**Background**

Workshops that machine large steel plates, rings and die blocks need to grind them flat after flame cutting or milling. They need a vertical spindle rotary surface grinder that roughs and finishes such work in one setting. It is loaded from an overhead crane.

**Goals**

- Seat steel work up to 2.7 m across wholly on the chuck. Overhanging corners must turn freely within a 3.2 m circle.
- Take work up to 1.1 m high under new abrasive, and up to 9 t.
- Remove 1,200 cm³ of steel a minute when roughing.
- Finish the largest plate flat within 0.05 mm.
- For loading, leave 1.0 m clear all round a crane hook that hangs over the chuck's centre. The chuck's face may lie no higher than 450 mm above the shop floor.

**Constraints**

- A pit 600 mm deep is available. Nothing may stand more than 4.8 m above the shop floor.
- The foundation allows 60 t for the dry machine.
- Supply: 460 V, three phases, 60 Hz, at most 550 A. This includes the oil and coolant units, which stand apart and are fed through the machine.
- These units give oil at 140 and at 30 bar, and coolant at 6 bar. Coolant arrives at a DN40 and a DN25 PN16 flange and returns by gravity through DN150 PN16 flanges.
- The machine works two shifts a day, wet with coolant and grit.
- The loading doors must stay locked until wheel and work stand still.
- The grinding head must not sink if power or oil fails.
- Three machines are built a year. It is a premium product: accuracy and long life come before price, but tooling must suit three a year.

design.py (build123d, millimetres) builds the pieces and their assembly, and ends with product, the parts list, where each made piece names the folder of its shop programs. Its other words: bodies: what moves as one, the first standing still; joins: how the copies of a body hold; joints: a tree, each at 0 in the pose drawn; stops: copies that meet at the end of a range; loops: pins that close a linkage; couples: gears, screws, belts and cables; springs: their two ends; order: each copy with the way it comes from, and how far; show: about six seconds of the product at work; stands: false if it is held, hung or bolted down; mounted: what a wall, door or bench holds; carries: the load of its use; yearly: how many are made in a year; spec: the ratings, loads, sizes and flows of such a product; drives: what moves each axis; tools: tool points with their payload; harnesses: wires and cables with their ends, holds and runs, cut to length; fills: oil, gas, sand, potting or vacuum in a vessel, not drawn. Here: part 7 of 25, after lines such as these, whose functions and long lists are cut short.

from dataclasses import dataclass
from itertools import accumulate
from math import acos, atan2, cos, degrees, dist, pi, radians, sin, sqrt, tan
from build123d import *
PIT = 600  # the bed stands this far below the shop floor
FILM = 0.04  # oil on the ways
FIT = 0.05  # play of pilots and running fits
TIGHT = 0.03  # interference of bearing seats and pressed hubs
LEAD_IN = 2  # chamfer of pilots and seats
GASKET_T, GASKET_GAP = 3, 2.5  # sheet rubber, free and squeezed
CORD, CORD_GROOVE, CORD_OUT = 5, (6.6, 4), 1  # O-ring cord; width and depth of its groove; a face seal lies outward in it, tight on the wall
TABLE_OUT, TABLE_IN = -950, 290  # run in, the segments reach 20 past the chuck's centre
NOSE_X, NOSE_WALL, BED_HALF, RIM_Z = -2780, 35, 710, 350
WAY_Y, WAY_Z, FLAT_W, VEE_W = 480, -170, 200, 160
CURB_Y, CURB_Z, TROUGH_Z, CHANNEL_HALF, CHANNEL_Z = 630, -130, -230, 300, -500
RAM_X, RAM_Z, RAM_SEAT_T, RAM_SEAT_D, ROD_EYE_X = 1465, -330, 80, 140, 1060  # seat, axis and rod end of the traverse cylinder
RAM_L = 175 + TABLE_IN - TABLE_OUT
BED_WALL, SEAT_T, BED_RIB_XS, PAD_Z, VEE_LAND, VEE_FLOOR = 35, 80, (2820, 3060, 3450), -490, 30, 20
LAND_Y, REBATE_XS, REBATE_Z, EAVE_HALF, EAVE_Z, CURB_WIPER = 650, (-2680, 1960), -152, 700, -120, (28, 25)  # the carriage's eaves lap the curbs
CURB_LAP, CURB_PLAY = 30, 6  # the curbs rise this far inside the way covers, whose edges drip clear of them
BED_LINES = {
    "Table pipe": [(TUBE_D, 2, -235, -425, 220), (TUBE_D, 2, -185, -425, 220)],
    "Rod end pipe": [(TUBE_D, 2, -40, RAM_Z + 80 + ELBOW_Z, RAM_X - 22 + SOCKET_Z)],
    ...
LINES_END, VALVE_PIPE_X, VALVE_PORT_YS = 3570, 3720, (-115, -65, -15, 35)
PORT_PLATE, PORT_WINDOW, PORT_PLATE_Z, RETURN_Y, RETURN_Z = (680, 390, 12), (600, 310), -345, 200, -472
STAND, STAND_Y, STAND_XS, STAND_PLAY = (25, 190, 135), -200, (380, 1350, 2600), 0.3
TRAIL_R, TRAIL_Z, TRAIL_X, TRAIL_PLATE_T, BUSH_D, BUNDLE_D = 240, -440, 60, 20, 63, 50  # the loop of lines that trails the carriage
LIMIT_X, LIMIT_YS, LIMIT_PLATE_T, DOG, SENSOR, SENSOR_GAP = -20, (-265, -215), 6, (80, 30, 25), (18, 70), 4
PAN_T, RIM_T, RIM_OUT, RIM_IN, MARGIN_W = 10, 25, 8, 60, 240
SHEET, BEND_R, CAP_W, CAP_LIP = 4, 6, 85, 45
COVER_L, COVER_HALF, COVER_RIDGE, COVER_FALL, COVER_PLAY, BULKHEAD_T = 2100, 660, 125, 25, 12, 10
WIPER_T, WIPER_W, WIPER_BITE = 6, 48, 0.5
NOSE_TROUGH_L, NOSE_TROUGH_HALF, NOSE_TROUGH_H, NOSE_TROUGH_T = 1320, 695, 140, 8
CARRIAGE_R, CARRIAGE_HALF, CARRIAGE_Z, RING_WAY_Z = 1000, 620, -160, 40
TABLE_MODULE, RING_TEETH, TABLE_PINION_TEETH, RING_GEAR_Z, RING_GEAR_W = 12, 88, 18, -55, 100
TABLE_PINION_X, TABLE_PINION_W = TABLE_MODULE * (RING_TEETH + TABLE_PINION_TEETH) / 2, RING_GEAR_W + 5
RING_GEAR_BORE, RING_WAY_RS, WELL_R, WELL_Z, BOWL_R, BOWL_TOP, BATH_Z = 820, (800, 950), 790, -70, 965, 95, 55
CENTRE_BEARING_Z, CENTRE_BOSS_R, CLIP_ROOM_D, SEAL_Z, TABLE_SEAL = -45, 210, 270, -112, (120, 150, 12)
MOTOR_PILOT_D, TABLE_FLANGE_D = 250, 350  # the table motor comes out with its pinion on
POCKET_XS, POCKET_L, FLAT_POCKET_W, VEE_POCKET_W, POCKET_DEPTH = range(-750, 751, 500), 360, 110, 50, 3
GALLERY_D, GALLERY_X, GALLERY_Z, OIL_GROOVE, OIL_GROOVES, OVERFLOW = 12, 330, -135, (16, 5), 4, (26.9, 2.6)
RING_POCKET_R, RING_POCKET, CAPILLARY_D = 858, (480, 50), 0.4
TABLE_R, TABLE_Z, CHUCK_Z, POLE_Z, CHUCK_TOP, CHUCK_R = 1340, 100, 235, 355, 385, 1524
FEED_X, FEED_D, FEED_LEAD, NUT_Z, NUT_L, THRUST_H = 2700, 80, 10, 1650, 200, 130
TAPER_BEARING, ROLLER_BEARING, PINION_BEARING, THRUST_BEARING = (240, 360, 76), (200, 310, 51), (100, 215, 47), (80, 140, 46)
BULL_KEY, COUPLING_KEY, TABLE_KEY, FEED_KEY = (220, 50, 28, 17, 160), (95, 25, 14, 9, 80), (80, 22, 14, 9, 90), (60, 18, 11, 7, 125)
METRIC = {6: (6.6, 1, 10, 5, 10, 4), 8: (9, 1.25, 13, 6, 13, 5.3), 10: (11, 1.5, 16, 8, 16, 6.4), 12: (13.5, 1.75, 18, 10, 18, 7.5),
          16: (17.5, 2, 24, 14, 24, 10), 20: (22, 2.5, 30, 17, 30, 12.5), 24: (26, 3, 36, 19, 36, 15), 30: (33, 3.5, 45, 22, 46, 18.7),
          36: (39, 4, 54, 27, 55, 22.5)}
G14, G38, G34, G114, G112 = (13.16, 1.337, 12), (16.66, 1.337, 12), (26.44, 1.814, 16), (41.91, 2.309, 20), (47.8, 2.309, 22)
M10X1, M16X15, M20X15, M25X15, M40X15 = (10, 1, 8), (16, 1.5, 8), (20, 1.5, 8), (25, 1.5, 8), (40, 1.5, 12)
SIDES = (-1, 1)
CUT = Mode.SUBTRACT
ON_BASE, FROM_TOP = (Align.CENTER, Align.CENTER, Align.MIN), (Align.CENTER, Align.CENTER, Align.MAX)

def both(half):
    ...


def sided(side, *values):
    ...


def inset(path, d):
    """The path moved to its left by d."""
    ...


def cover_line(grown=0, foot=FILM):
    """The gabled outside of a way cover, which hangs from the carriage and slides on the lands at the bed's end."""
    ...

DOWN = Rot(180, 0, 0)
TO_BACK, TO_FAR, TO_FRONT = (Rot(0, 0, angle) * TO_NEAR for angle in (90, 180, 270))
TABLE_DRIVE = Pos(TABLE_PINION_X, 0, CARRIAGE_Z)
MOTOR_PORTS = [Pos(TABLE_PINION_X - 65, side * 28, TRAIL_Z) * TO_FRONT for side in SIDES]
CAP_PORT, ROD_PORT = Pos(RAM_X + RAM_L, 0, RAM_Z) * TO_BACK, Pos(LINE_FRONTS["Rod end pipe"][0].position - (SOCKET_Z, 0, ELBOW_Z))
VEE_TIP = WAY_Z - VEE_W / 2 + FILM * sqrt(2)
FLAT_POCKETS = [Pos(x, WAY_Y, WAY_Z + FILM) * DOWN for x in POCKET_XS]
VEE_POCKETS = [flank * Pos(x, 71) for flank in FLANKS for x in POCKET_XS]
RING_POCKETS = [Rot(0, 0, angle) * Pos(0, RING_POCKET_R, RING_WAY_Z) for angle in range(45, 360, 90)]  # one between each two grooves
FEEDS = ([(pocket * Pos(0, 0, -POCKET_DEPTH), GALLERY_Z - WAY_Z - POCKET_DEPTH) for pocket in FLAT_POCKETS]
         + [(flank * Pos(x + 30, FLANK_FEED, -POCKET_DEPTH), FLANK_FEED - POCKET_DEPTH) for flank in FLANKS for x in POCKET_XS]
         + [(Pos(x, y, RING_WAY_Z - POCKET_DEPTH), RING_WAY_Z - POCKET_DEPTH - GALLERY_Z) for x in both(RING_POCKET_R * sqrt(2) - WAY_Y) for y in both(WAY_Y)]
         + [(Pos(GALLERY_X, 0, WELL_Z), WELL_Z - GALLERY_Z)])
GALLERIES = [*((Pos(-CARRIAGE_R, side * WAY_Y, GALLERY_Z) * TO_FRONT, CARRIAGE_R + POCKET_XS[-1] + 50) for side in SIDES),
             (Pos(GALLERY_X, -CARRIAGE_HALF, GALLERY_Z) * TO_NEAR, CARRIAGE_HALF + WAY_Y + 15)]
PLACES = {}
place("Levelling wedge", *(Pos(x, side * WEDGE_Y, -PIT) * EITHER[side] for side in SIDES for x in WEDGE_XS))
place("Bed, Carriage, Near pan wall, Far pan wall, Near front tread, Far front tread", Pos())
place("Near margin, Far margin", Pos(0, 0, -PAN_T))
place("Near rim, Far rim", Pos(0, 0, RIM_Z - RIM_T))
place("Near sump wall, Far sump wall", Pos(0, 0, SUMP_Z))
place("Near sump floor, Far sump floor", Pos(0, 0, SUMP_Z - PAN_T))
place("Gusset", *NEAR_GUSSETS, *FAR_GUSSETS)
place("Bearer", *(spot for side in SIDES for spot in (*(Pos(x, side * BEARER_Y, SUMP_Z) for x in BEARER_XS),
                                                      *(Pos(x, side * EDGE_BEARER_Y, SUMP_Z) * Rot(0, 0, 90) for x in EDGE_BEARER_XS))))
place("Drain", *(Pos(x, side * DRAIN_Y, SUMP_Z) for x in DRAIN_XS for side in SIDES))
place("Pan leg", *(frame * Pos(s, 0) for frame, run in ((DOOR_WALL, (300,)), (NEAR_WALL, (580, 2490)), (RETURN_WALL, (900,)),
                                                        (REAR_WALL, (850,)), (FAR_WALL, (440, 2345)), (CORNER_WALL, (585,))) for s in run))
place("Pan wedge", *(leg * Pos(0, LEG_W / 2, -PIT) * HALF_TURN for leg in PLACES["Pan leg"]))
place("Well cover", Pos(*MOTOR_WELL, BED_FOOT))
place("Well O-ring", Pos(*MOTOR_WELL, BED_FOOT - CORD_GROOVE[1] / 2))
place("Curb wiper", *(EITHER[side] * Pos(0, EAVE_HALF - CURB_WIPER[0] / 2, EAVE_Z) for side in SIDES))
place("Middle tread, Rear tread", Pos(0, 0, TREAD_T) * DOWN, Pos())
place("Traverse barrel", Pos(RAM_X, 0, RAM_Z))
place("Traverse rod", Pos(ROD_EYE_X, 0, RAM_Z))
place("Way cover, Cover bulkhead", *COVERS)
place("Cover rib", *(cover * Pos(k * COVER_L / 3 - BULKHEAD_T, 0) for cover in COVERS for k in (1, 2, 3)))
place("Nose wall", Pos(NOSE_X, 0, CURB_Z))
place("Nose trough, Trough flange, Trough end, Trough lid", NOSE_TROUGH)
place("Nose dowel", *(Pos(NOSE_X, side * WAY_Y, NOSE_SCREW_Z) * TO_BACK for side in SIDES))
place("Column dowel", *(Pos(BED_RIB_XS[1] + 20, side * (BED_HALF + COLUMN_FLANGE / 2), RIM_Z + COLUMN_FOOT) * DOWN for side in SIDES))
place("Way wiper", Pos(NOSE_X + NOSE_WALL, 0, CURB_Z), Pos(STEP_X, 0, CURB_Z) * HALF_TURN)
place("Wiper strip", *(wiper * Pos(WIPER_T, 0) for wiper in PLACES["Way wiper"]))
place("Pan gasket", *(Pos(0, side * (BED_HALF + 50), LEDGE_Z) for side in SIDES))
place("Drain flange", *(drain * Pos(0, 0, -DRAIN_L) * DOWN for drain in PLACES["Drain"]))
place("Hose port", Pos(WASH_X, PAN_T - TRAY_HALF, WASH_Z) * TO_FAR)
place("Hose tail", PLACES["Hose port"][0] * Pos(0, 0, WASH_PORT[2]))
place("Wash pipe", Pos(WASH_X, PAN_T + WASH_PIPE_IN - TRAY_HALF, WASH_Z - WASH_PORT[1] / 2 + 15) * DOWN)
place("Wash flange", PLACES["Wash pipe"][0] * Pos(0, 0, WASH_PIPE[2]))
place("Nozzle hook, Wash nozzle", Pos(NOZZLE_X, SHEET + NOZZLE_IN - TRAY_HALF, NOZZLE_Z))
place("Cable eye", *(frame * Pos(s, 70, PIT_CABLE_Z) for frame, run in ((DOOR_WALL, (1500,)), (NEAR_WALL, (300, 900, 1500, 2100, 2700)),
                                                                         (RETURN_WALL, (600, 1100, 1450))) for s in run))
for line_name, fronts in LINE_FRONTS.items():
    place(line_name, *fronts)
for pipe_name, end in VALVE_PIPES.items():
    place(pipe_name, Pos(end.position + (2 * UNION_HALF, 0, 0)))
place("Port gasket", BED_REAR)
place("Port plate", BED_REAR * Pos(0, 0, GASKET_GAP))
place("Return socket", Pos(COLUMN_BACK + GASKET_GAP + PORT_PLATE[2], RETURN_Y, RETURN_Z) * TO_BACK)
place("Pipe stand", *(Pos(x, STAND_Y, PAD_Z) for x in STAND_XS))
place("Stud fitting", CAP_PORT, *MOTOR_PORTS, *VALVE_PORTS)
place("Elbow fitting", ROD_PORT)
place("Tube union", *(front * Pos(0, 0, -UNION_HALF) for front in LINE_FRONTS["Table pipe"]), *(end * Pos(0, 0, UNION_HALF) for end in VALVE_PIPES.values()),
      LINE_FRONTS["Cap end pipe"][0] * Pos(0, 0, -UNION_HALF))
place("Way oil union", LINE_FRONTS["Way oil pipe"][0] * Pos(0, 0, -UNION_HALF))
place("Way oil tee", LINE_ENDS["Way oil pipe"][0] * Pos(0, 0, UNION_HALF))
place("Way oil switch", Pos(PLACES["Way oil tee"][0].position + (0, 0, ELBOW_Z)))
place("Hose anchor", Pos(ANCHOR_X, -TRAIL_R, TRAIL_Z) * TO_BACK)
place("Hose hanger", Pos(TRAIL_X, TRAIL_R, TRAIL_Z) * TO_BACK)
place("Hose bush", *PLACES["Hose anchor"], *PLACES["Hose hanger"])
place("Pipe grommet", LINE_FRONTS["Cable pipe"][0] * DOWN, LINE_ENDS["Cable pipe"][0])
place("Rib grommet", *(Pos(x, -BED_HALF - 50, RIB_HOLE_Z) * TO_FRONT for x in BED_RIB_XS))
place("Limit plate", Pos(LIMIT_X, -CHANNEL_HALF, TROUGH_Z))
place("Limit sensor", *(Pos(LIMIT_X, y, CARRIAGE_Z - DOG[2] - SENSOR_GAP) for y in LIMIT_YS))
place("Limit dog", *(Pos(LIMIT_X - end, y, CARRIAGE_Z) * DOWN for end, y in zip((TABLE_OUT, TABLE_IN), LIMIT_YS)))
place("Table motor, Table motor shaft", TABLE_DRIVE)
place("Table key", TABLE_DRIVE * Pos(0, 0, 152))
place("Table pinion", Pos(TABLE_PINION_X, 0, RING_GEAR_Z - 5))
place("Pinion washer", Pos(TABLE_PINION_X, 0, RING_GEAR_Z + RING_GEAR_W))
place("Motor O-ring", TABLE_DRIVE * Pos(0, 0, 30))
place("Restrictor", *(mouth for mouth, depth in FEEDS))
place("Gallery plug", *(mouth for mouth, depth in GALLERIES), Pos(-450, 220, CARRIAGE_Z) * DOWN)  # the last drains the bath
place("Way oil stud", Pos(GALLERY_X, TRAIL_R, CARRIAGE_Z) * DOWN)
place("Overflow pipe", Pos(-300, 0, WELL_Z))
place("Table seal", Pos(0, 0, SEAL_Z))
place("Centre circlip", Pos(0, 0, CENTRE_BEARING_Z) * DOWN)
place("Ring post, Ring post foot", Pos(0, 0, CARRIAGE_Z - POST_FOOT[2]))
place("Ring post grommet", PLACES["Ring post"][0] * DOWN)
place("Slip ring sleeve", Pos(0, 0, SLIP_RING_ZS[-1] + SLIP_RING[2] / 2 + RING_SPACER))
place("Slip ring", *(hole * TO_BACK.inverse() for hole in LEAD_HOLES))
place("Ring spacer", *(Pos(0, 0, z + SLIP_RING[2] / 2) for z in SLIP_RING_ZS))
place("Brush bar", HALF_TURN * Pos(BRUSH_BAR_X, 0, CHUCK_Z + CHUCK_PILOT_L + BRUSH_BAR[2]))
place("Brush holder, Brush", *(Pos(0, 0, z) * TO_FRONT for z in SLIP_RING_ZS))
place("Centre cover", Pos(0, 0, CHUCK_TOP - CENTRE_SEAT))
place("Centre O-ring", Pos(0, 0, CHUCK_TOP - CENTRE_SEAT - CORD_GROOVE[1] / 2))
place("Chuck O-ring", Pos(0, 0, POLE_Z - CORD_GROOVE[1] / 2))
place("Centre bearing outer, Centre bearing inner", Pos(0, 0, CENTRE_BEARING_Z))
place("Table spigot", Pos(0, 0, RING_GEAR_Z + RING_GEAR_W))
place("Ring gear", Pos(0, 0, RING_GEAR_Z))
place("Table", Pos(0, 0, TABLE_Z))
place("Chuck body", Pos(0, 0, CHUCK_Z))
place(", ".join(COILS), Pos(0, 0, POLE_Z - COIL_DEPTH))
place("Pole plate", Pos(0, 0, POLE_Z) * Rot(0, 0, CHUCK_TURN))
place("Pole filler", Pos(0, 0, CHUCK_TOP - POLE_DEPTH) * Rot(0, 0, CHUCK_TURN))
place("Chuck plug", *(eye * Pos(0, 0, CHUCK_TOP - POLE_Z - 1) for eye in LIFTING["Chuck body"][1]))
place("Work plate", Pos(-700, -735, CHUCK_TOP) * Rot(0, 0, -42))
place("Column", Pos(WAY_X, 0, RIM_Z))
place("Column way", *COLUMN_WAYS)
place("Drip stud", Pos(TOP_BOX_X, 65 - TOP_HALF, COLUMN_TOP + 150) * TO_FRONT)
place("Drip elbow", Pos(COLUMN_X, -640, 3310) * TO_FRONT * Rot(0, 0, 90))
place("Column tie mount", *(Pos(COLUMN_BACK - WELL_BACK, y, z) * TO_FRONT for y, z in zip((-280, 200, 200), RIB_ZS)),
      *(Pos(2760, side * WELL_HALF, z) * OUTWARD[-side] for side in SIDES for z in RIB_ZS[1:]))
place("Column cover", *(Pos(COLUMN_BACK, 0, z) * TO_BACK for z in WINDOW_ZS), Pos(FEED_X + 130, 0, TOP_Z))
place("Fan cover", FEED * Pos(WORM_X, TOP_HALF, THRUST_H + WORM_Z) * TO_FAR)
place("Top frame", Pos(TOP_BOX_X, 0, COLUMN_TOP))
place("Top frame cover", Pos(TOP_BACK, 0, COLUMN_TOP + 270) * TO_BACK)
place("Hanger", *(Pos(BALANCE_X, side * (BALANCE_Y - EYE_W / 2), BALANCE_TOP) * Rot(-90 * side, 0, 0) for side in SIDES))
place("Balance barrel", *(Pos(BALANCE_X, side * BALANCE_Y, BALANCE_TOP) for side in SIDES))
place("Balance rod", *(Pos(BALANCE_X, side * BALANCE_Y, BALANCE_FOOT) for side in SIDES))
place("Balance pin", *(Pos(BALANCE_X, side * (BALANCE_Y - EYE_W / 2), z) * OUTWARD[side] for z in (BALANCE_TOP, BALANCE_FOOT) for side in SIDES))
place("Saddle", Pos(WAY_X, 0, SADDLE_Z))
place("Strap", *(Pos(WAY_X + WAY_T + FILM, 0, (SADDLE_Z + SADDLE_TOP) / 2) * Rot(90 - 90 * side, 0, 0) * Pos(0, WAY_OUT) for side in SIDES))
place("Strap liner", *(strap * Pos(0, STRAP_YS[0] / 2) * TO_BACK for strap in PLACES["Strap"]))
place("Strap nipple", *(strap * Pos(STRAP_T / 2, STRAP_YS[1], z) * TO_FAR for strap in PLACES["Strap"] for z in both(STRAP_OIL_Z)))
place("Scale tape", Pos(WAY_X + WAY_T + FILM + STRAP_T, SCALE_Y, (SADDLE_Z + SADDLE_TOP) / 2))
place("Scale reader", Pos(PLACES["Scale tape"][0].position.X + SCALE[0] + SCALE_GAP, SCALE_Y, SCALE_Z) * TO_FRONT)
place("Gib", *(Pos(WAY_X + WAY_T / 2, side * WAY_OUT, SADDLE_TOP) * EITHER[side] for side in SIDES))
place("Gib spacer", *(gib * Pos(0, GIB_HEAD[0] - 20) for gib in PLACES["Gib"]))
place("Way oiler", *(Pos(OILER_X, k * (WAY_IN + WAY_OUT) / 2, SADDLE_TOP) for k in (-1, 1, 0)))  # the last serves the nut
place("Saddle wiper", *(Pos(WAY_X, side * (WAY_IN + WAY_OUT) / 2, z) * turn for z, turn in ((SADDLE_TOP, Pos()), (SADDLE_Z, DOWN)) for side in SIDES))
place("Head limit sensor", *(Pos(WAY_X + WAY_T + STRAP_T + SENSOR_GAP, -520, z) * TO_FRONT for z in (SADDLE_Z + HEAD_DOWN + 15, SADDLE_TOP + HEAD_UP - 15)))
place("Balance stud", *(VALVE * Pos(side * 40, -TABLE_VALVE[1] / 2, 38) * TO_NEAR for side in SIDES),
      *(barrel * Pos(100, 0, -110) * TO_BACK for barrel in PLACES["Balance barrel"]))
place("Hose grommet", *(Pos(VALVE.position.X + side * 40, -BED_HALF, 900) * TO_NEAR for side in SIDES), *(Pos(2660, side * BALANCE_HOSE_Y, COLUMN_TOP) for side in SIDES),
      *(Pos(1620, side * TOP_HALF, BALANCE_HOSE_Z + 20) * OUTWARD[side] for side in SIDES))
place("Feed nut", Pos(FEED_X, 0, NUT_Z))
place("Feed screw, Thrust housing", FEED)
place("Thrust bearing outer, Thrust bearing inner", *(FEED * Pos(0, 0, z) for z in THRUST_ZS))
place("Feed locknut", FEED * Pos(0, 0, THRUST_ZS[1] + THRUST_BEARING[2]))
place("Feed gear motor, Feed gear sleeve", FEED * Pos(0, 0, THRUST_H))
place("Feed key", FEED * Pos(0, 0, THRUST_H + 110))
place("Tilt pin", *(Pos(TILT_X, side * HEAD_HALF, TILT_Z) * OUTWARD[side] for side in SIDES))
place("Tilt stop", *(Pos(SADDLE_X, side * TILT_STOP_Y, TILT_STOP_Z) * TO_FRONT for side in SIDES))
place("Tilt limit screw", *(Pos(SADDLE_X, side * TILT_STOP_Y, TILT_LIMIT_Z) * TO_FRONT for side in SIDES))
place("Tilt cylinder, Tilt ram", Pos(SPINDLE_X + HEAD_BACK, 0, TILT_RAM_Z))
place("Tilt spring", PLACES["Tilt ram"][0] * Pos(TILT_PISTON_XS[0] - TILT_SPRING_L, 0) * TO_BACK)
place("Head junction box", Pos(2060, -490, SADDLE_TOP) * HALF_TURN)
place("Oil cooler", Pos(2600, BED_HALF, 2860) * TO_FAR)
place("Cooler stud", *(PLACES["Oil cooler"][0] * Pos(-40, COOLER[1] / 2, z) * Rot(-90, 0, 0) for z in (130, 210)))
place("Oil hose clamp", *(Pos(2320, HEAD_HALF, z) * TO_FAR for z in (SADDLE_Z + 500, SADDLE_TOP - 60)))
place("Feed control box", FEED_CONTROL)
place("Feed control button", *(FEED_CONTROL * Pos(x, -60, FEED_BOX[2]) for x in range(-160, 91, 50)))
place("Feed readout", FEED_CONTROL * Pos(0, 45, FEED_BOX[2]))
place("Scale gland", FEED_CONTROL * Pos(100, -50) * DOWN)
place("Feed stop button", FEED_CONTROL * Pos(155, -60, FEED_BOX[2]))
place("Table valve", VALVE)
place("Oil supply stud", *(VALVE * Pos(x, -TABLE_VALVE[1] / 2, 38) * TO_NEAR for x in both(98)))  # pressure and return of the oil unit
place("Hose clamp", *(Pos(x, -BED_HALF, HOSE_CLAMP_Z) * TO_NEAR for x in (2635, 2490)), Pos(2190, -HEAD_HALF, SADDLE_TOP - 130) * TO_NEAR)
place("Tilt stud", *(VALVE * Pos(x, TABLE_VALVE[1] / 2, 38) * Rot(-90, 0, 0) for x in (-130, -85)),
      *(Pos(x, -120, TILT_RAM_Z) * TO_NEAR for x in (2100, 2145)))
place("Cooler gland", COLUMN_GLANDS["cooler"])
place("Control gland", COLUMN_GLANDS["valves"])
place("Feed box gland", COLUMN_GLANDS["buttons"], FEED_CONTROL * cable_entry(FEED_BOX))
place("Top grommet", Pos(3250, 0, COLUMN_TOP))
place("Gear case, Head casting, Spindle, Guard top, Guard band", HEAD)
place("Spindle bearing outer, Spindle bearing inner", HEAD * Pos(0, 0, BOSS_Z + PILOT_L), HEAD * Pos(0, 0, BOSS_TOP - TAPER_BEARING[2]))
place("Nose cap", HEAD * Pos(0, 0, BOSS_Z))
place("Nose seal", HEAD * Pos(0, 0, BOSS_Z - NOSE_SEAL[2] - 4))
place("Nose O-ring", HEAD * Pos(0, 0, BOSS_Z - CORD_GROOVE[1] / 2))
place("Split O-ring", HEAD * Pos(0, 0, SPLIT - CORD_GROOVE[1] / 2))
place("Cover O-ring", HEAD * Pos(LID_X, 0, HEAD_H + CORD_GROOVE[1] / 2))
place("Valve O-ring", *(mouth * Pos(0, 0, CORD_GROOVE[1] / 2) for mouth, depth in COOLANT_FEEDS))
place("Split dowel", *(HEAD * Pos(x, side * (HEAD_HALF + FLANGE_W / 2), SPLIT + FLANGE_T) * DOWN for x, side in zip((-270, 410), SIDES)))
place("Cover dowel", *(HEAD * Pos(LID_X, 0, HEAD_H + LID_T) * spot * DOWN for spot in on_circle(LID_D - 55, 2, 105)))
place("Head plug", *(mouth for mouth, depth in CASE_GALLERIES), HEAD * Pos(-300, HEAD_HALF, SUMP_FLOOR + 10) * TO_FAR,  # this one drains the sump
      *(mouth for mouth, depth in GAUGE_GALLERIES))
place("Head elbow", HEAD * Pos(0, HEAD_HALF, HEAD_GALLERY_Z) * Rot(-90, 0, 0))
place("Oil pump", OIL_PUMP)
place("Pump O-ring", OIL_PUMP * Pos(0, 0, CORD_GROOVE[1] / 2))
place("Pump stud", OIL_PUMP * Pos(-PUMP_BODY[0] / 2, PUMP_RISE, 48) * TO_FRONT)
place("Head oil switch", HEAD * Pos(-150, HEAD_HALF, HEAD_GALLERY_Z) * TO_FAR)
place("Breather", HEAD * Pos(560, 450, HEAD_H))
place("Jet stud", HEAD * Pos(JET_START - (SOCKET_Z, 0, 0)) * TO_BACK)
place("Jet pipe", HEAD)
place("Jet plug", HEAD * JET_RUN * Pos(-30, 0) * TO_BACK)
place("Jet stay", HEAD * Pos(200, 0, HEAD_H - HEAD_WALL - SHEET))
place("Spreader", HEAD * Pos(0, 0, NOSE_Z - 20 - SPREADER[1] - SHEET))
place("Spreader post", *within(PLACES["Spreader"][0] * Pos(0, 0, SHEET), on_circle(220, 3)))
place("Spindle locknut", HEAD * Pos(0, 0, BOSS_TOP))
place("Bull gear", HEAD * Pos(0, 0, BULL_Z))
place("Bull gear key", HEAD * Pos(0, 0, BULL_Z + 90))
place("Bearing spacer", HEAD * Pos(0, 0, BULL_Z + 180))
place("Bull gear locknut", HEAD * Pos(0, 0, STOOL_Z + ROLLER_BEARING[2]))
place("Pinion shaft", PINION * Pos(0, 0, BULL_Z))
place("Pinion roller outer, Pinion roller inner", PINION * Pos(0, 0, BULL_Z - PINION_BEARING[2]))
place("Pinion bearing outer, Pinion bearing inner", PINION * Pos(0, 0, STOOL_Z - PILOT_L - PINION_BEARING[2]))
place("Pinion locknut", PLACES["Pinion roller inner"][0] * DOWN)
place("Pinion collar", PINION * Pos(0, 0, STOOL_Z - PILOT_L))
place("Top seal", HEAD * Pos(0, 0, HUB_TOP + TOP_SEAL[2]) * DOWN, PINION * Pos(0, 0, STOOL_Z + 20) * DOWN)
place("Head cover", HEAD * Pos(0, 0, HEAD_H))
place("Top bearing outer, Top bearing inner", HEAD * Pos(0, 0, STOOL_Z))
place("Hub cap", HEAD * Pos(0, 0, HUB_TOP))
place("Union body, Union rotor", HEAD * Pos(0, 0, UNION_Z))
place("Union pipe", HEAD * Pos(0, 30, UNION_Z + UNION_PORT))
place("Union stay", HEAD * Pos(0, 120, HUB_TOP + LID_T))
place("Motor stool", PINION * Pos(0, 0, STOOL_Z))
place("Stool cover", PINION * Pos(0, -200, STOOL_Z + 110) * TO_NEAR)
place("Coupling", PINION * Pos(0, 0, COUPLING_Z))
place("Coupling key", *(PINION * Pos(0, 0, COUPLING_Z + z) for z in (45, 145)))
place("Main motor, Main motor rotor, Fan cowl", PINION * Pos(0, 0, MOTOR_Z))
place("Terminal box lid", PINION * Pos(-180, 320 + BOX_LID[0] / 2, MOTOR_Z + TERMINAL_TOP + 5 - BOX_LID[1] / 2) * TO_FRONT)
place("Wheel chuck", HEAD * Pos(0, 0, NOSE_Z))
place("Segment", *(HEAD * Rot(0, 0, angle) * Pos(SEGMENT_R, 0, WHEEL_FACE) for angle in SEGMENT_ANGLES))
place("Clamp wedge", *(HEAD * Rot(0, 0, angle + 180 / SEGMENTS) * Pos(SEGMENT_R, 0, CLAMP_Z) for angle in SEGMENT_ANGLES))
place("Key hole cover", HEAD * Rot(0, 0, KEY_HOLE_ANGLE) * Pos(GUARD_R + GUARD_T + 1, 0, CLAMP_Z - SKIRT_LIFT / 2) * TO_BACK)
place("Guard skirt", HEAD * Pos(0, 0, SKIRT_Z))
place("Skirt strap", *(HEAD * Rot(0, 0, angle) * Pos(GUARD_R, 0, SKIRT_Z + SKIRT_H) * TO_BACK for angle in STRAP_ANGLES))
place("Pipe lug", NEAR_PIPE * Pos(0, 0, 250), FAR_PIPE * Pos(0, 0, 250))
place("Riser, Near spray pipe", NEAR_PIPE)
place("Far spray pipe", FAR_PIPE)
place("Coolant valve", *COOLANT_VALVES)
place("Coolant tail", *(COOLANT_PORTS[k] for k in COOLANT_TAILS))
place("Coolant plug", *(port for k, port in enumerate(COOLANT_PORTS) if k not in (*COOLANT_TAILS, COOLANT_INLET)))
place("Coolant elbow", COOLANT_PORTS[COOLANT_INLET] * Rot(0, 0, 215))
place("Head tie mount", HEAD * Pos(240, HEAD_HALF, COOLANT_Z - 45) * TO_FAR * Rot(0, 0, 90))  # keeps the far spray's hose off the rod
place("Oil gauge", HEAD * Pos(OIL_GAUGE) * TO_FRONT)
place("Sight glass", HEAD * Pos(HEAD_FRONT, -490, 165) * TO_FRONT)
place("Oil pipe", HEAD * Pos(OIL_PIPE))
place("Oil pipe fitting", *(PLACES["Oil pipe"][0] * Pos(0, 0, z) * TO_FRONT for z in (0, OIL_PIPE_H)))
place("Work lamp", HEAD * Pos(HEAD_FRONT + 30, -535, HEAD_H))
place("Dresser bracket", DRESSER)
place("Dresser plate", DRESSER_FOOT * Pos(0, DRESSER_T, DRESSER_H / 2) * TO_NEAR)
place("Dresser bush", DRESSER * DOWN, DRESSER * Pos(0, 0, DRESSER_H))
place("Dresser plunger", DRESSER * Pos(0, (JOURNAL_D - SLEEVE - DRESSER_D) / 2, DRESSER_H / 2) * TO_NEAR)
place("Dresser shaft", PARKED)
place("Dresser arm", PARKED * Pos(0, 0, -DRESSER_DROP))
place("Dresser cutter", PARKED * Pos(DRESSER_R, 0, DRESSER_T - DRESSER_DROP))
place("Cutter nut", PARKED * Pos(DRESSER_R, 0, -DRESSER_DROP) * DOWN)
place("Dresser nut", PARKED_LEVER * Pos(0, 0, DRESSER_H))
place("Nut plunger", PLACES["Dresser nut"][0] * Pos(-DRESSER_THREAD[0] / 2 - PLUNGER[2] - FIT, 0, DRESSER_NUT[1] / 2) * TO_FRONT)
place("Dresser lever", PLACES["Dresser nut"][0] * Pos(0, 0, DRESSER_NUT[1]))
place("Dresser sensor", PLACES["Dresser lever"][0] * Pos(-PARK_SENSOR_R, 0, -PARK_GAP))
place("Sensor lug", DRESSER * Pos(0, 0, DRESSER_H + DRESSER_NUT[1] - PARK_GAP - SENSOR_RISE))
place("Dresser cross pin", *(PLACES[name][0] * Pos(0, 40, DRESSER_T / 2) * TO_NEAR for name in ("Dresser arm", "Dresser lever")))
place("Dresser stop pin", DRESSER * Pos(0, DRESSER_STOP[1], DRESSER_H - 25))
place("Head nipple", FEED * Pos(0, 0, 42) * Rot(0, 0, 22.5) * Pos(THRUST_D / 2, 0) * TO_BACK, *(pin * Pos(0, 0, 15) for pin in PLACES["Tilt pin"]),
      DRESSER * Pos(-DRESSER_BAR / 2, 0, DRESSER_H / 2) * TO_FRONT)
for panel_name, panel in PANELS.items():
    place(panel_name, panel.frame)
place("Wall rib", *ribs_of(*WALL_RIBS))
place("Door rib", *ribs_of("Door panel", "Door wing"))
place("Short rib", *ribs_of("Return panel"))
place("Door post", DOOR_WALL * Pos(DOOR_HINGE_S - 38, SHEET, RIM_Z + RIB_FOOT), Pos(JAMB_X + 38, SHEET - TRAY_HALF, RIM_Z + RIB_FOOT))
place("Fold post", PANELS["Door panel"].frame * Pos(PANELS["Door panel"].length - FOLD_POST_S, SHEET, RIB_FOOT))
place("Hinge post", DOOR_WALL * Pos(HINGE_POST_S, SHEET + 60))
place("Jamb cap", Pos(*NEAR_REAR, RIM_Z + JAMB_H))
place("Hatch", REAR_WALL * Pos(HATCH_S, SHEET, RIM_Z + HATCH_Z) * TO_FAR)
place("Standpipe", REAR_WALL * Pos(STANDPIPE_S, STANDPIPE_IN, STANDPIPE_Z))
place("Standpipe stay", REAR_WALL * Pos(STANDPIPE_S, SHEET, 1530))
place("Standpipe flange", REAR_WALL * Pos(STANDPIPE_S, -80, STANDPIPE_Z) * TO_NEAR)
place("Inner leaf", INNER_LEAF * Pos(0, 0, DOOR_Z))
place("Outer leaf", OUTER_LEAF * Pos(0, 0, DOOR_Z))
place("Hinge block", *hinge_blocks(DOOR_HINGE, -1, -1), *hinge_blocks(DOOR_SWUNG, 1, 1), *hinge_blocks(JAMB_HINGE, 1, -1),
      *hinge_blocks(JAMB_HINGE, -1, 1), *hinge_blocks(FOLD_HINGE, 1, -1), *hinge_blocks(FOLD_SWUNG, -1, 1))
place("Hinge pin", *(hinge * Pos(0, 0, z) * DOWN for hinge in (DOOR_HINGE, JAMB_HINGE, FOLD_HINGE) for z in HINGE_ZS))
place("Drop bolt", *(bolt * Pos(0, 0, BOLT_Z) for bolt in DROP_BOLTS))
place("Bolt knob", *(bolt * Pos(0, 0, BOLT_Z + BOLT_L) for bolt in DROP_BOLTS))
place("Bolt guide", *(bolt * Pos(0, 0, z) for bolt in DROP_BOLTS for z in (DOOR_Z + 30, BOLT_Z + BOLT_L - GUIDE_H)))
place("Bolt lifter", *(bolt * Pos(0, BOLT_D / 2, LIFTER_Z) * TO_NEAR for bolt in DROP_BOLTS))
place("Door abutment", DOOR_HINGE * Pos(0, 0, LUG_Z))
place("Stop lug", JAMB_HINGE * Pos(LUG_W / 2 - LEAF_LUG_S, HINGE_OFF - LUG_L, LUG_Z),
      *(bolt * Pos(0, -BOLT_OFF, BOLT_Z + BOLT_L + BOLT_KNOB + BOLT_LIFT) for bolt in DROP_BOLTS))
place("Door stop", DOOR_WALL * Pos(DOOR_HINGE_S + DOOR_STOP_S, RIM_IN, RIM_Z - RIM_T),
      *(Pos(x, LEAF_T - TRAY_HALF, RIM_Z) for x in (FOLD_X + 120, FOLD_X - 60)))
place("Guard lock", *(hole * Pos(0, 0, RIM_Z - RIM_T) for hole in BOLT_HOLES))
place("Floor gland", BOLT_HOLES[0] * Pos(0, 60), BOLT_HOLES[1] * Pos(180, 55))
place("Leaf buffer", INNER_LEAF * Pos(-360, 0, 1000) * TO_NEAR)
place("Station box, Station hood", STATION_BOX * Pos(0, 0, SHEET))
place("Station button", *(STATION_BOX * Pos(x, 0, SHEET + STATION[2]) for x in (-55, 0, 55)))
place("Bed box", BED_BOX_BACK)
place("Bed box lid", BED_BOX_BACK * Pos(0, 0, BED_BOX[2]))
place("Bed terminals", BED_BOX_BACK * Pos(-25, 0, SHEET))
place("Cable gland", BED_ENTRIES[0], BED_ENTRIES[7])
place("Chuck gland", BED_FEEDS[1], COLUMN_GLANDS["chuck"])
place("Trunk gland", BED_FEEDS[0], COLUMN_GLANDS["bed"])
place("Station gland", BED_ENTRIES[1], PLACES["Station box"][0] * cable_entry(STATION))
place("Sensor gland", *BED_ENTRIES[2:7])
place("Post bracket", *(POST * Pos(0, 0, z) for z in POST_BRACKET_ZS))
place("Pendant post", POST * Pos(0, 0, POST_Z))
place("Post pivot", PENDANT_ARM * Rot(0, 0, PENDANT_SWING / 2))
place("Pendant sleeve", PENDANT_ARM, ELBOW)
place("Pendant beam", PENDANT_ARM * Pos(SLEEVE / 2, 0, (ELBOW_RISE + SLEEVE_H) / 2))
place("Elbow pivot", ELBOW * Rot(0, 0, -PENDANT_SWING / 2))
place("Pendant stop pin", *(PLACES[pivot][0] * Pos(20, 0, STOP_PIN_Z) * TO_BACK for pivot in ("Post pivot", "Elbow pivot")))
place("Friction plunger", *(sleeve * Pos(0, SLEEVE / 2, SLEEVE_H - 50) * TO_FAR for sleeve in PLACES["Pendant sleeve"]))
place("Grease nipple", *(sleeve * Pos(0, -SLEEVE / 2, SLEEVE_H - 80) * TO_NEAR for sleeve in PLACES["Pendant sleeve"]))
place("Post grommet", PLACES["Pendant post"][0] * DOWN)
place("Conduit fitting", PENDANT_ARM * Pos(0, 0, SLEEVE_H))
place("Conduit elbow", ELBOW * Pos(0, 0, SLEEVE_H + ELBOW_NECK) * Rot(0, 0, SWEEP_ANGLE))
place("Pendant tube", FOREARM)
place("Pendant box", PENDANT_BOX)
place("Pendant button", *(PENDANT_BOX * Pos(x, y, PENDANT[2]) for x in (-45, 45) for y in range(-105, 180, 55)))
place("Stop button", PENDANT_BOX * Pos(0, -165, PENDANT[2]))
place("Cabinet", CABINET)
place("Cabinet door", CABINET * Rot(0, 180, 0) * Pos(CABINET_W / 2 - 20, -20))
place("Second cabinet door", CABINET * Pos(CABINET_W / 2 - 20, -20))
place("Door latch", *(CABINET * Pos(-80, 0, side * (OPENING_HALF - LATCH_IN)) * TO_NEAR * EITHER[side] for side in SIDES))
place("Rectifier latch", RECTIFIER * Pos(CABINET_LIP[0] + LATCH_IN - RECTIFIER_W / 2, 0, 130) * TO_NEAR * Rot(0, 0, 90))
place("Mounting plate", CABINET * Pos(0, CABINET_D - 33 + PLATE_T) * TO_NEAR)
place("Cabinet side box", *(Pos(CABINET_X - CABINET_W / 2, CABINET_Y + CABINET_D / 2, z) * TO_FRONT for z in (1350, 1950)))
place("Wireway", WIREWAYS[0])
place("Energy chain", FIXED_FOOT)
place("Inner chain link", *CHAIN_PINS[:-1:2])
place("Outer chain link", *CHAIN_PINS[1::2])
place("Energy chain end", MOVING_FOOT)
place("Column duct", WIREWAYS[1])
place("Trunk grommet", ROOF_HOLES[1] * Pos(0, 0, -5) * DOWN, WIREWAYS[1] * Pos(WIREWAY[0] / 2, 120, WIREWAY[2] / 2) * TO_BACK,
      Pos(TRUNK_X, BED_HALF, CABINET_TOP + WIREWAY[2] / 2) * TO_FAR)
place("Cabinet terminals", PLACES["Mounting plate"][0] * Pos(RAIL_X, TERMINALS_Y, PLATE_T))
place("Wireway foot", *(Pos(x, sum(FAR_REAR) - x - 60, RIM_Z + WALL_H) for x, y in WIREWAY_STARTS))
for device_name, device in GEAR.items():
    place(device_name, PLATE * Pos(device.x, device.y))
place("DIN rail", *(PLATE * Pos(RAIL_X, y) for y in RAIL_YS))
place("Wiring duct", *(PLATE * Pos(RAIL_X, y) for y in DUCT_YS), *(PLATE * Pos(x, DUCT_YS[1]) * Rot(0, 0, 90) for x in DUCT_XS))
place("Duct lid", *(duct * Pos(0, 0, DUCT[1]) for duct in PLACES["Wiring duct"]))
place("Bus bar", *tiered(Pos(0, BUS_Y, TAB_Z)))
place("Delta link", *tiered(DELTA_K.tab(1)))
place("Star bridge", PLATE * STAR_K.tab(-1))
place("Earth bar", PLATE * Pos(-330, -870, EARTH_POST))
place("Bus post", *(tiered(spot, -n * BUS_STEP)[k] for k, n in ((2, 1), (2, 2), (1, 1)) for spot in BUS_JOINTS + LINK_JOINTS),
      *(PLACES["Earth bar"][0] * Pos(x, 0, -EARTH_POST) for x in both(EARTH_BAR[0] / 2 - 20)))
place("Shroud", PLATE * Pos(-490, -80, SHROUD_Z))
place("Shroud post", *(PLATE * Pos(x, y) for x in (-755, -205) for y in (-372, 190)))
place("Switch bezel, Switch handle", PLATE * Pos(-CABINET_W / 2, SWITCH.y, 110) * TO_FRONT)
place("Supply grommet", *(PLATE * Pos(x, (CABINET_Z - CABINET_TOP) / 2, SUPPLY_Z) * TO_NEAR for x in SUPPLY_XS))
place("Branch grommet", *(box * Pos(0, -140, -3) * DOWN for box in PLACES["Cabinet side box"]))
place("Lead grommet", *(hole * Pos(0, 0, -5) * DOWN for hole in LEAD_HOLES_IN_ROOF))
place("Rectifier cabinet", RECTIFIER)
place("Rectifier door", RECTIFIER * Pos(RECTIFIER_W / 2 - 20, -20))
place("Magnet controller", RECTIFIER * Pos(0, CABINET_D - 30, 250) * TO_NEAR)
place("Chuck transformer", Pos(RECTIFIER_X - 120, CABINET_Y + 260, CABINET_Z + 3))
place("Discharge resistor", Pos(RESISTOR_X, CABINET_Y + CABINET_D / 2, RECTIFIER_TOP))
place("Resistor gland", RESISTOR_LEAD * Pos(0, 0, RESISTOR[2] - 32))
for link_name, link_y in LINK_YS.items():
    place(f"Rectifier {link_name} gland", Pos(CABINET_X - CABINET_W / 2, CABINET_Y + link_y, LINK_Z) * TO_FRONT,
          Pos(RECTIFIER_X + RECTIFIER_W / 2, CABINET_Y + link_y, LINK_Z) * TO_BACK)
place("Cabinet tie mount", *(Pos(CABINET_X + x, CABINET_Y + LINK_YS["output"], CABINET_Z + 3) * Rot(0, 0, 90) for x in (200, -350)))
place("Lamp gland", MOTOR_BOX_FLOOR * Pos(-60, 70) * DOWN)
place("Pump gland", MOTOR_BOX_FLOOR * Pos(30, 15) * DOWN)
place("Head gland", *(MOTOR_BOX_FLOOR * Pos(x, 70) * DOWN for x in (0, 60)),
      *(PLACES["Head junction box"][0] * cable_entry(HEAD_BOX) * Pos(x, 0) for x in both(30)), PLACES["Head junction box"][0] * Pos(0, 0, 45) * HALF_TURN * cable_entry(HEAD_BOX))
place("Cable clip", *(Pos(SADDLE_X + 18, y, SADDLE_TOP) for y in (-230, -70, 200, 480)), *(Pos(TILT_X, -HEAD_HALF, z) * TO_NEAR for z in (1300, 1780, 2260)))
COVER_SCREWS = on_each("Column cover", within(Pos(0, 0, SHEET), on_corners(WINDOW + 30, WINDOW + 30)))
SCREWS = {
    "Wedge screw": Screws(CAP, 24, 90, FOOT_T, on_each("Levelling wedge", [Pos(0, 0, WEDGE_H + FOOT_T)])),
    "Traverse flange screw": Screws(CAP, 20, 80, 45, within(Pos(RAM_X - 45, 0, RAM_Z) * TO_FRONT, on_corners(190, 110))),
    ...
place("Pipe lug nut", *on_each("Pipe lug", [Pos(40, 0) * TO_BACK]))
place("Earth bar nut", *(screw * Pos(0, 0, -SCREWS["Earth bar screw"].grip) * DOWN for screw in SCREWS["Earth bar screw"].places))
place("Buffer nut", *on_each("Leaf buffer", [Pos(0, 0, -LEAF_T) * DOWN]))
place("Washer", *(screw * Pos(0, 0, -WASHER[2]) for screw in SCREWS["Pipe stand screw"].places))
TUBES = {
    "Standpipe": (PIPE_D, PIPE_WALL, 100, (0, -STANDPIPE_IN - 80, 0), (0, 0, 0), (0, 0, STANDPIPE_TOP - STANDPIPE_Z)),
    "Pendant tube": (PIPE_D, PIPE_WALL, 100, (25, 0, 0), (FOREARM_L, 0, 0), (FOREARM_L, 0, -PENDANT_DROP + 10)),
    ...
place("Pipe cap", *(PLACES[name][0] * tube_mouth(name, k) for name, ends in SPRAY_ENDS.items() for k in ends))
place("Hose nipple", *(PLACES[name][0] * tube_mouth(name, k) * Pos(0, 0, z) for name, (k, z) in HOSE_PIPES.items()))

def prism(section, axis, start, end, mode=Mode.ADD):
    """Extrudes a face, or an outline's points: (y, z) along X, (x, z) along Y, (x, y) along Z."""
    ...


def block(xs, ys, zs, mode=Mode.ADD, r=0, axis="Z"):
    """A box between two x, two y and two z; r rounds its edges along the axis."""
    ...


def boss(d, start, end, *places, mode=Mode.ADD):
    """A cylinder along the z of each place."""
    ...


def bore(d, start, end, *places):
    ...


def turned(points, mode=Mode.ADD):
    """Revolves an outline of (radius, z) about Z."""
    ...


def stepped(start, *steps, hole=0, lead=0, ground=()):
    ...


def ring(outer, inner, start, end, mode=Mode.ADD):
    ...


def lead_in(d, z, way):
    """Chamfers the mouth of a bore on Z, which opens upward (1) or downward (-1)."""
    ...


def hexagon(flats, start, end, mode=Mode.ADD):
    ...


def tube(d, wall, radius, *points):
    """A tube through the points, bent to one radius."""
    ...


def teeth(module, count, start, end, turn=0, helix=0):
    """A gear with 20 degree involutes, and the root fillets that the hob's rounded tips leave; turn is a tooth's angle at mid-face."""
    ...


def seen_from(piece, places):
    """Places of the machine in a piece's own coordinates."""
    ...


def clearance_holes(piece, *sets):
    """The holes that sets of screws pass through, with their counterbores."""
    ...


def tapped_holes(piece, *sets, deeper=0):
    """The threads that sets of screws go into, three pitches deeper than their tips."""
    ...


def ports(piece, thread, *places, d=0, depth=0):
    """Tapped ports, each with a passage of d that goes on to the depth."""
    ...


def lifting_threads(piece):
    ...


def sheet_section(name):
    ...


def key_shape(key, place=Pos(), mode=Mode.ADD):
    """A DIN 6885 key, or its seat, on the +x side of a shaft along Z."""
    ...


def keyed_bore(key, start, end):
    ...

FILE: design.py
def make_cover_bulkhead():
    with BuildPart() as bulkhead:
        block((0, BULKHEAD_T), both(COVER_HALF + 10), (FILM, COVER_RIDGE + 15))
        block((0, BULKHEAD_T), both(LAND_Y + CURB_PLAY), both(CURB_LAP + CURB_PLAY), CUT, r=CURB_PLAY, axis="X")
        tapped_holes("Cover bulkhead", "Way cover screw")
    return bulkhead.part


def make_cover_rib():
    foot, *corners, other_foot = inset(cover_line(foot=45), SHEET)
    with BuildPart() as rib:
        prism([foot, *((*corner, BEND_R) for corner in corners), other_foot], "X", 0, BULKHEAD_T)
    return rib.part


def wiper_frame(inner, t):
    prism(cover_line(WIPER_W, 0) + [(*corner, r) for corner, r in zip(cover_line(inner, 0), (0, 10, 0, 10, 0))][::-1], "X", 0, t)


def make_way_wiper():
    with BuildPart() as wiper:
        wiper_frame(-WIPER_BITE, WIPER_T)
        clearance_holes("Way wiper", "Wiper screw")
    return wiper.part


def make_wiper_strip():
    with BuildPart() as strip:
        wiper_frame(COVER_PLAY, SHEET)
        clearance_holes("Wiper strip", "Wiper screw")
    return strip.part


def make_nose_trough():
    with BuildPart() as trough:
        prism(sheet_section("Nose trough"), "X", PAN_T, NOSE_TROUGH_L)
        bore(50, -NOSE_TROUGH_T, 0, Pos(NOSE_TROUGH_L - 100, 0))  # drain
    return trough.part


def make_trough_flange():
    with BuildPart() as flange:
        block((0, PAN_T), both(BED_HALF), (-110, NOSE_TROUGH_H + 30), r=8, axis="X")
        block((0, PAN_T), both(COVER_HALF + 20), (0, COVER_RIDGE + 8), CUT, r=8, axis="X")
        clearance_holes("Trough flange", "Nose wall screw")
    return flange.part


def make_trough_end():
    """Stands on the pit's floor"""
    floor, leg = -PIT - CURB_Z, NOSE_TROUGH_HALF - 120
    half = [(leg, -80, 60), (leg, floor), (NOSE_TROUGH_HALF, floor), (NOSE_TROUGH_HALF, NOSE_TROUGH_H + NOSE_TROUGH_T)]
    with BuildPart() as end:
        prism(half + [(-y, *rest) for y, *rest in half[::-1]], "X", NOSE_TROUGH_L, NOSE_TROUGH_L + PAN_T)
    return end.part


def make_trough_lid():
    with BuildPart() as lid:
        prism(sheet_section("Trough lid"), "X", PAN_T + 1, NOSE_TROUGH_L - 1)
    return lid.part


def make_traverse_barrel():
    """Flange cylinder 100/56; its piston bottoms at both ends of the traverse"""
    with BuildPart() as barrel:
        block((-45, 0), both(120), both(80), r=12, axis="X")
        boss(125, 0, RAM_L, TO_BACK)
        bore(100, 55, RAM_L - 60, TO_BACK)
        ports("Traverse barrel", G34, CAP_PORT, ROD_PORT, d=16, depth=86)
        bore(16, -22, 55, Pos(0, ROD_PORT.position.Y) * TO_BACK)
        bore(56 + FIT, -45, 55, TO_BACK)
        clearance_holes("Traverse barrel", "Traverse flange screw")
    return barrel.part


def make_traverse_rod():
    piston = RAM_X + 55 - TABLE_OUT - ROD_EYE_X
    with BuildPart() as rod:
        block(both(50), both(45), both(50), r=10)
        boss(56, 50, piston, TO_BACK)
        boss(100 - FIT, piston, piston + 60, TO_BACK)
        tapped_holes("Traverse rod", "Rod end screw")
    return rod.part


# ---------------------------------------------------------------- Services in the bed

def make_straight_pipe(d, wall, length):
    with BuildPart() as pipe:
        ring(d, d - 2 * wall, 0, length)
    return pipe.part


def make_bed_line(name):
    d, wall, y, z, x = BED_LINES[name][0]
    return make_straight_pipe(d, wall, LINES_END - x)


def make_bent_pipe(name):
    with BuildPart() as pipe:
        tube(*TUBES[name])
    return pipe.part


def line_holes(piece, play):
    for name, lines in BED_LINES.items():
        bore(lines[0][0] + play, 0, LINES_END, *seen_from(piece, PLACES[name]))


def make_port_plate():
    """Shuts the channel's rear end; the lines are welded through it."""
    width, height, t = PORT_PLATE
    with BuildPart() as plate:
        block(both(width / 2), both(height / 2), (0, t), r=20)
        line_holes("Port plate", 0.4)
        bore(44, -t, 0, *seen_from("Port plate", PLACES["Return socket"]))
        clearance_holes("Port plate", "Port plate screw")
    return plate.part


def make_port_gasket():
    with BuildPart() as gasket:
        block(both(PORT_PLATE[0] / 2), both(PORT_PLATE[1] / 2), (0, GASKET_T), r=20)
        block(both(PORT_WINDOW[0] / 2), both(PORT_WINDOW[1] / 2), (0, GASKET_T), CUT, r=20)
        clearance_holes("Port gasket", "Port plate screw")
    return gasket.part


def make_pipe_stand():
    with BuildPart() as stand:
        Box(*STAND, align=ON_BASE)
        line_holes("Pipe stand", STAND_PLAY)
        clearance_holes("Pipe stand", "Pipe stand screw")
    return stand.part


def bush_plate(piece, corners):
    with BuildPart() as plate:
        prism(corners, "Z", 0, TRAIL_PLATE_T)
        bore(BUSH_D, 0, TRAIL_PLATE_T)
        clearance_holes(piece, f"{piece} screw")
    return plate.part


def make_hose_anchor():
    foot = PAD_Z - TRAIL_Z
    return bush_plate("Hose anchor", [(-55, foot), (145, foot), (145, foot + 25), (55, foot + 25, 10), (55, 60, 20), (-55, 60, 20)])


def make_hose_hanger():
    top, foot = CARRIAGE_Z - TRAIL_Z, PAD_Z + 3 - TRAIL_Z
    half = [(52, foot, 20), (52, top - 25, 8), (80, top - 25), (80, top)]
    return bush_plate("Hose hanger", half + [(-x, *rest) for x, *rest in half[::-1]])


def make_hose_bush():
    with BuildPart() as bush:
        ring(BUSH_D + 0.6, BUNDLE_D, 0, TRAIL_PLATE_T)
    return bush.part


def make_limit_plate():
    with BuildPart() as plate:
        block(both(40), (-45, LIMIT_YS[1] + CHANNEL_HALF + 25), (0, LIMIT_PLATE_T), r=8)
        bore(SENSOR[0], -SENSOR[1], 0, *seen_from("Limit plate", PLACES["Limit sensor"]))
        clearance_holes("Limit plate", "Limit plate screw")
    return plate.part


def make_limit_dog():
    with BuildPart() as dog:
        Box(*DOG, align=ON_BASE)
        clearance_holes("Limit dog", "Limit dog screw")
    return dog.part


# ---------------------------------------------------------------- Carriage, table and chuck

SHOE_VEE = [(-WAY_Y + y, VEE_TIP + abs(y)) for y in (-VEE_W / 2 - 15, -VEE_FLOOR, VEE_FLOOR, VEE_W / 2 + 15)]
CENTRE_BORES = [(ROLLER_BEARING[1] - TIGHT, CENTRE_BEARING_Z), (CLIP_ROOM_D, SEAL_Z + TABLE_SEAL[2]), (TABLE_SEAL[1], SEAL_Z), (TABLE_SEAL[0] + 6, CARRIAGE_Z)]
CENTRE_TOP = CENTRE_BEARING_Z + ROLLER_BEARING[2]
CARRIAGE_SCREWS = ("Table motor screw", "Hose hanger screw", "Limit dog screw", "Ring post screw", "Curb wiper screw")
# Restrictors, inlet, drain and overflow: thread, mouth, and the passage's diameter and depth
OIL_PORTS = [*((M10X1, mouth, 8, depth) for mouth, depth in FEEDS), (G38, PLACES["Way oil stud"][0], 10, GALLERY_Z - CARRIAGE_Z),
             (G38, PLACES["Gallery plug"][-1], GALLERY_D, WELL_Z - CARRIAGE_Z), (G34, PLACES["Overflow pipe"][0], 22, 40)]
OIL_GROOVE_RS, POCKET_R = (RING_WAY_RS[0] - 28, RING_WAY_RS[1] + 8), 20


def carriage_casting():
    length = both(CARRIAGE_R)
    block(length, both(CARRIAGE_HALF), (CARRIAGE_Z, -60))
    prism([(-EAVE_HALF, EAVE_Z), (EAVE_HALF, EAVE_Z), (EAVE_HALF, -85), (CARRIAGE_HALF, -60), (-CARRIAGE_HALF, -60), (-EAVE_HALF, -85)], "X", *length)
    boss(2 * CARRIAGE_R - 10, EAVE_Z, BOWL_TOP)
    for side in SIDES:
        block(sided(side, CARRIAGE_R - 30, CARRIAGE_R), both(CARRIAGE_HALF), (-60, 20))
        block(length, sided(side, CARRIAGE_HALF, LAND_Y + CURB_PLAY), (CURB_Z, CURB_Z + CURB_LAP + CURB_PLAY), CUT, r=CURB_PLAY, axis="X")
    block(length, (WAY_Y - FLAT_W / 2, WAY_Y + FLAT_W / 2), (WAY_Z + FILM, CARRIAGE_Z))
    prism(SHOE_VEE, "X", *length)
    turned([(CENTRE_BOSS_R, WELL_Z, 15), (WELL_R, WELL_Z, 15), (WELL_R, RING_WAY_Z), (BOWL_R, RING_WAY_Z), (BOWL_R, TABLE_Z), (0, TABLE_Z),
            (0, CENTRE_TOP), (CENTRE_BOSS_R, CENTRE_TOP)], CUT)
    block((-820, -240), both(170), (CARRIAGE_Z, WELL_Z - 40), CUT, r=40)
    # Lug for the traverse rod
    prism([(850, CARRIAGE_Z), (900, RAM_Z + 50), (ROD_EYE_X + 55, RAM_Z + 50), (ROD_EYE_X + 55, RAM_Z + 120), (CARRIAGE_R, RAM_Z + 120),
           (CARRIAGE_R, CARRIAGE_Z)], "Y", *both(70))


def make_carriage():
    """Two hydrostatic shoes under a bowl with a hydrostatic ring way, whose oil bathes the gears and overflows into the bed"""
    with BuildPart() as carriage:
        carriage_casting()
        for d, floor in CENTRE_BORES:
            bore(d, floor, TABLE_Z)
        lead_in(CENTRE_BORES[0][0], CENTRE_TOP, 1)
        seats("Carriage", (TABLE_DRIVE * DOWN, MOTOR_PILOT_D, WELL_Z - CARRIAGE_Z))
        with BuildSketch(Plane.XY.offset(RING_WAY_Z)):
            with PolarLocations(sum(OIL_GROOVE_RS) / 2, OIL_GROOVES):
                SlotOverall(OIL_GROOVE_RS[1] - OIL_GROOVE_RS[0], OIL_GROOVE[0])
        extrude(amount=-OIL_GROOVE[1], mode=CUT)
        for pockets, size in ((FLAT_POCKETS, (POCKET_L, FLAT_POCKET_W)), (VEE_POCKETS, (POCKET_L, VEE_POCKET_W)), (RING_POCKETS, RING_POCKET)):
            with BuildSketch(*map(Plane, pockets)):
                RectangleRounded(*size, POCKET_R)
            extrude(amount=-POCKET_DEPTH, mode=CUT)
        for size, mouth, d, depth in OIL_PORTS + [(G38, mouth, GALLERY_D, depth) for mouth, depth in GALLERIES]:
            ports("Carriage", size, mouth, d=d, depth=depth)
        lifting_threads("Carriage")
        clearance_holes("Carriage", "Rod end screw", "Way cover screw")
        tapped_holes("Carriage", *CARRIAGE_SCREWS)
    return carriage.part


def make_restrictor():
    with BuildPart() as restrictor:
        stepped(-M10X1[2] - 18, (7, -M10X1[2]), (M10X1[0], 0), (14, 2), hole=CAPILLARY_D)
        hexagon(5, -3, 2, CUT)
    return restrictor.part


def make_overflow_pipe():
    with BuildPart() as pipe:
        stepped(-G34[2], (G34[0], 0), (OVERFLOW[0], BATH_Z - WELL_Z), hole=OVERFLOW[0] - 2 * OVERFLOW[1])
    return pipe.part

def make_table_motor():
    """Orbital motor on a planetary gearbox"""
    with BuildPart() as motor:
        stepped(-180, (230, -25), (TABLE_FLANGE_D, 0), (MOTOR_PILOT_D - FIT, 85), lead=LEAD_IN)
        block(both(65), both(65), (-320, -180), r=20)
        ring(MOTOR_PILOT_D, MOTOR_PILOT_D - 2 * CORD_GROOVE[1], 30 - CORD_GROOVE[0] / 2, 30 + CORD_GROOVE[0] / 2, CUT)
        ports("Table motor", G34, *MOTOR_PORTS)
        bore(100 + FIT, -60, 85)
        clearance_holes("Table motor", "Table motor screw")
    return motor.part


def make_table_motor_shaft():
    with BuildPart() as shaft:
        stepped(-60 + FIT, (100, 100), (TABLE_KEY[0] + TIGHT, 204))
        tapped_holes("Table motor shaft", "Pinion screw")
        key_shape(TABLE_KEY, *seen_from("Table motor shaft", PLACES["Table key"]), CUT)
    return shaft.part


def make_table_pinion():
    with BuildPart() as pinion:
        teeth(TABLE_MODULE, TABLE_PINION_TEETH, 0, TABLE_PINION_W, turn=180 / TABLE_PINION_TEETH)
        keyed_bore(TABLE_KEY, 0, TABLE_PINION_W)
    return pinion.part


def make_pinion_washer():
    with BuildPart() as washer:
        stepped(0, (TABLE_KEY[0] + 28, 12), hole=METRIC[20][0], lead=1)
    return washer.part


def make_ring_gear():
    with BuildPart() as gear:
        teeth(TABLE_MODULE, RING_TEETH, 0, RING_GEAR_W)
        bore(RING_GEAR_BORE, 0, RING_GEAR_W)
        lead_in(RING_GEAR_BORE, RING_GEAR_W, 1)
        lifting_threads("Ring gear")
        clearance_holes("Ring gear", "Ring gear screw")
    return gear.part


SPIGOT_Z = RING_GEAR_Z + RING_GEAR_W
CENTRE_NUT, CENTRE_NUT_PITCH, FEED_LOCKNUT, FEED_LOCKNUT_PITCH = (200, 250, 29), 3, (FEED_D, 105, 15), 2  # DIN 981 KM40 and KM16
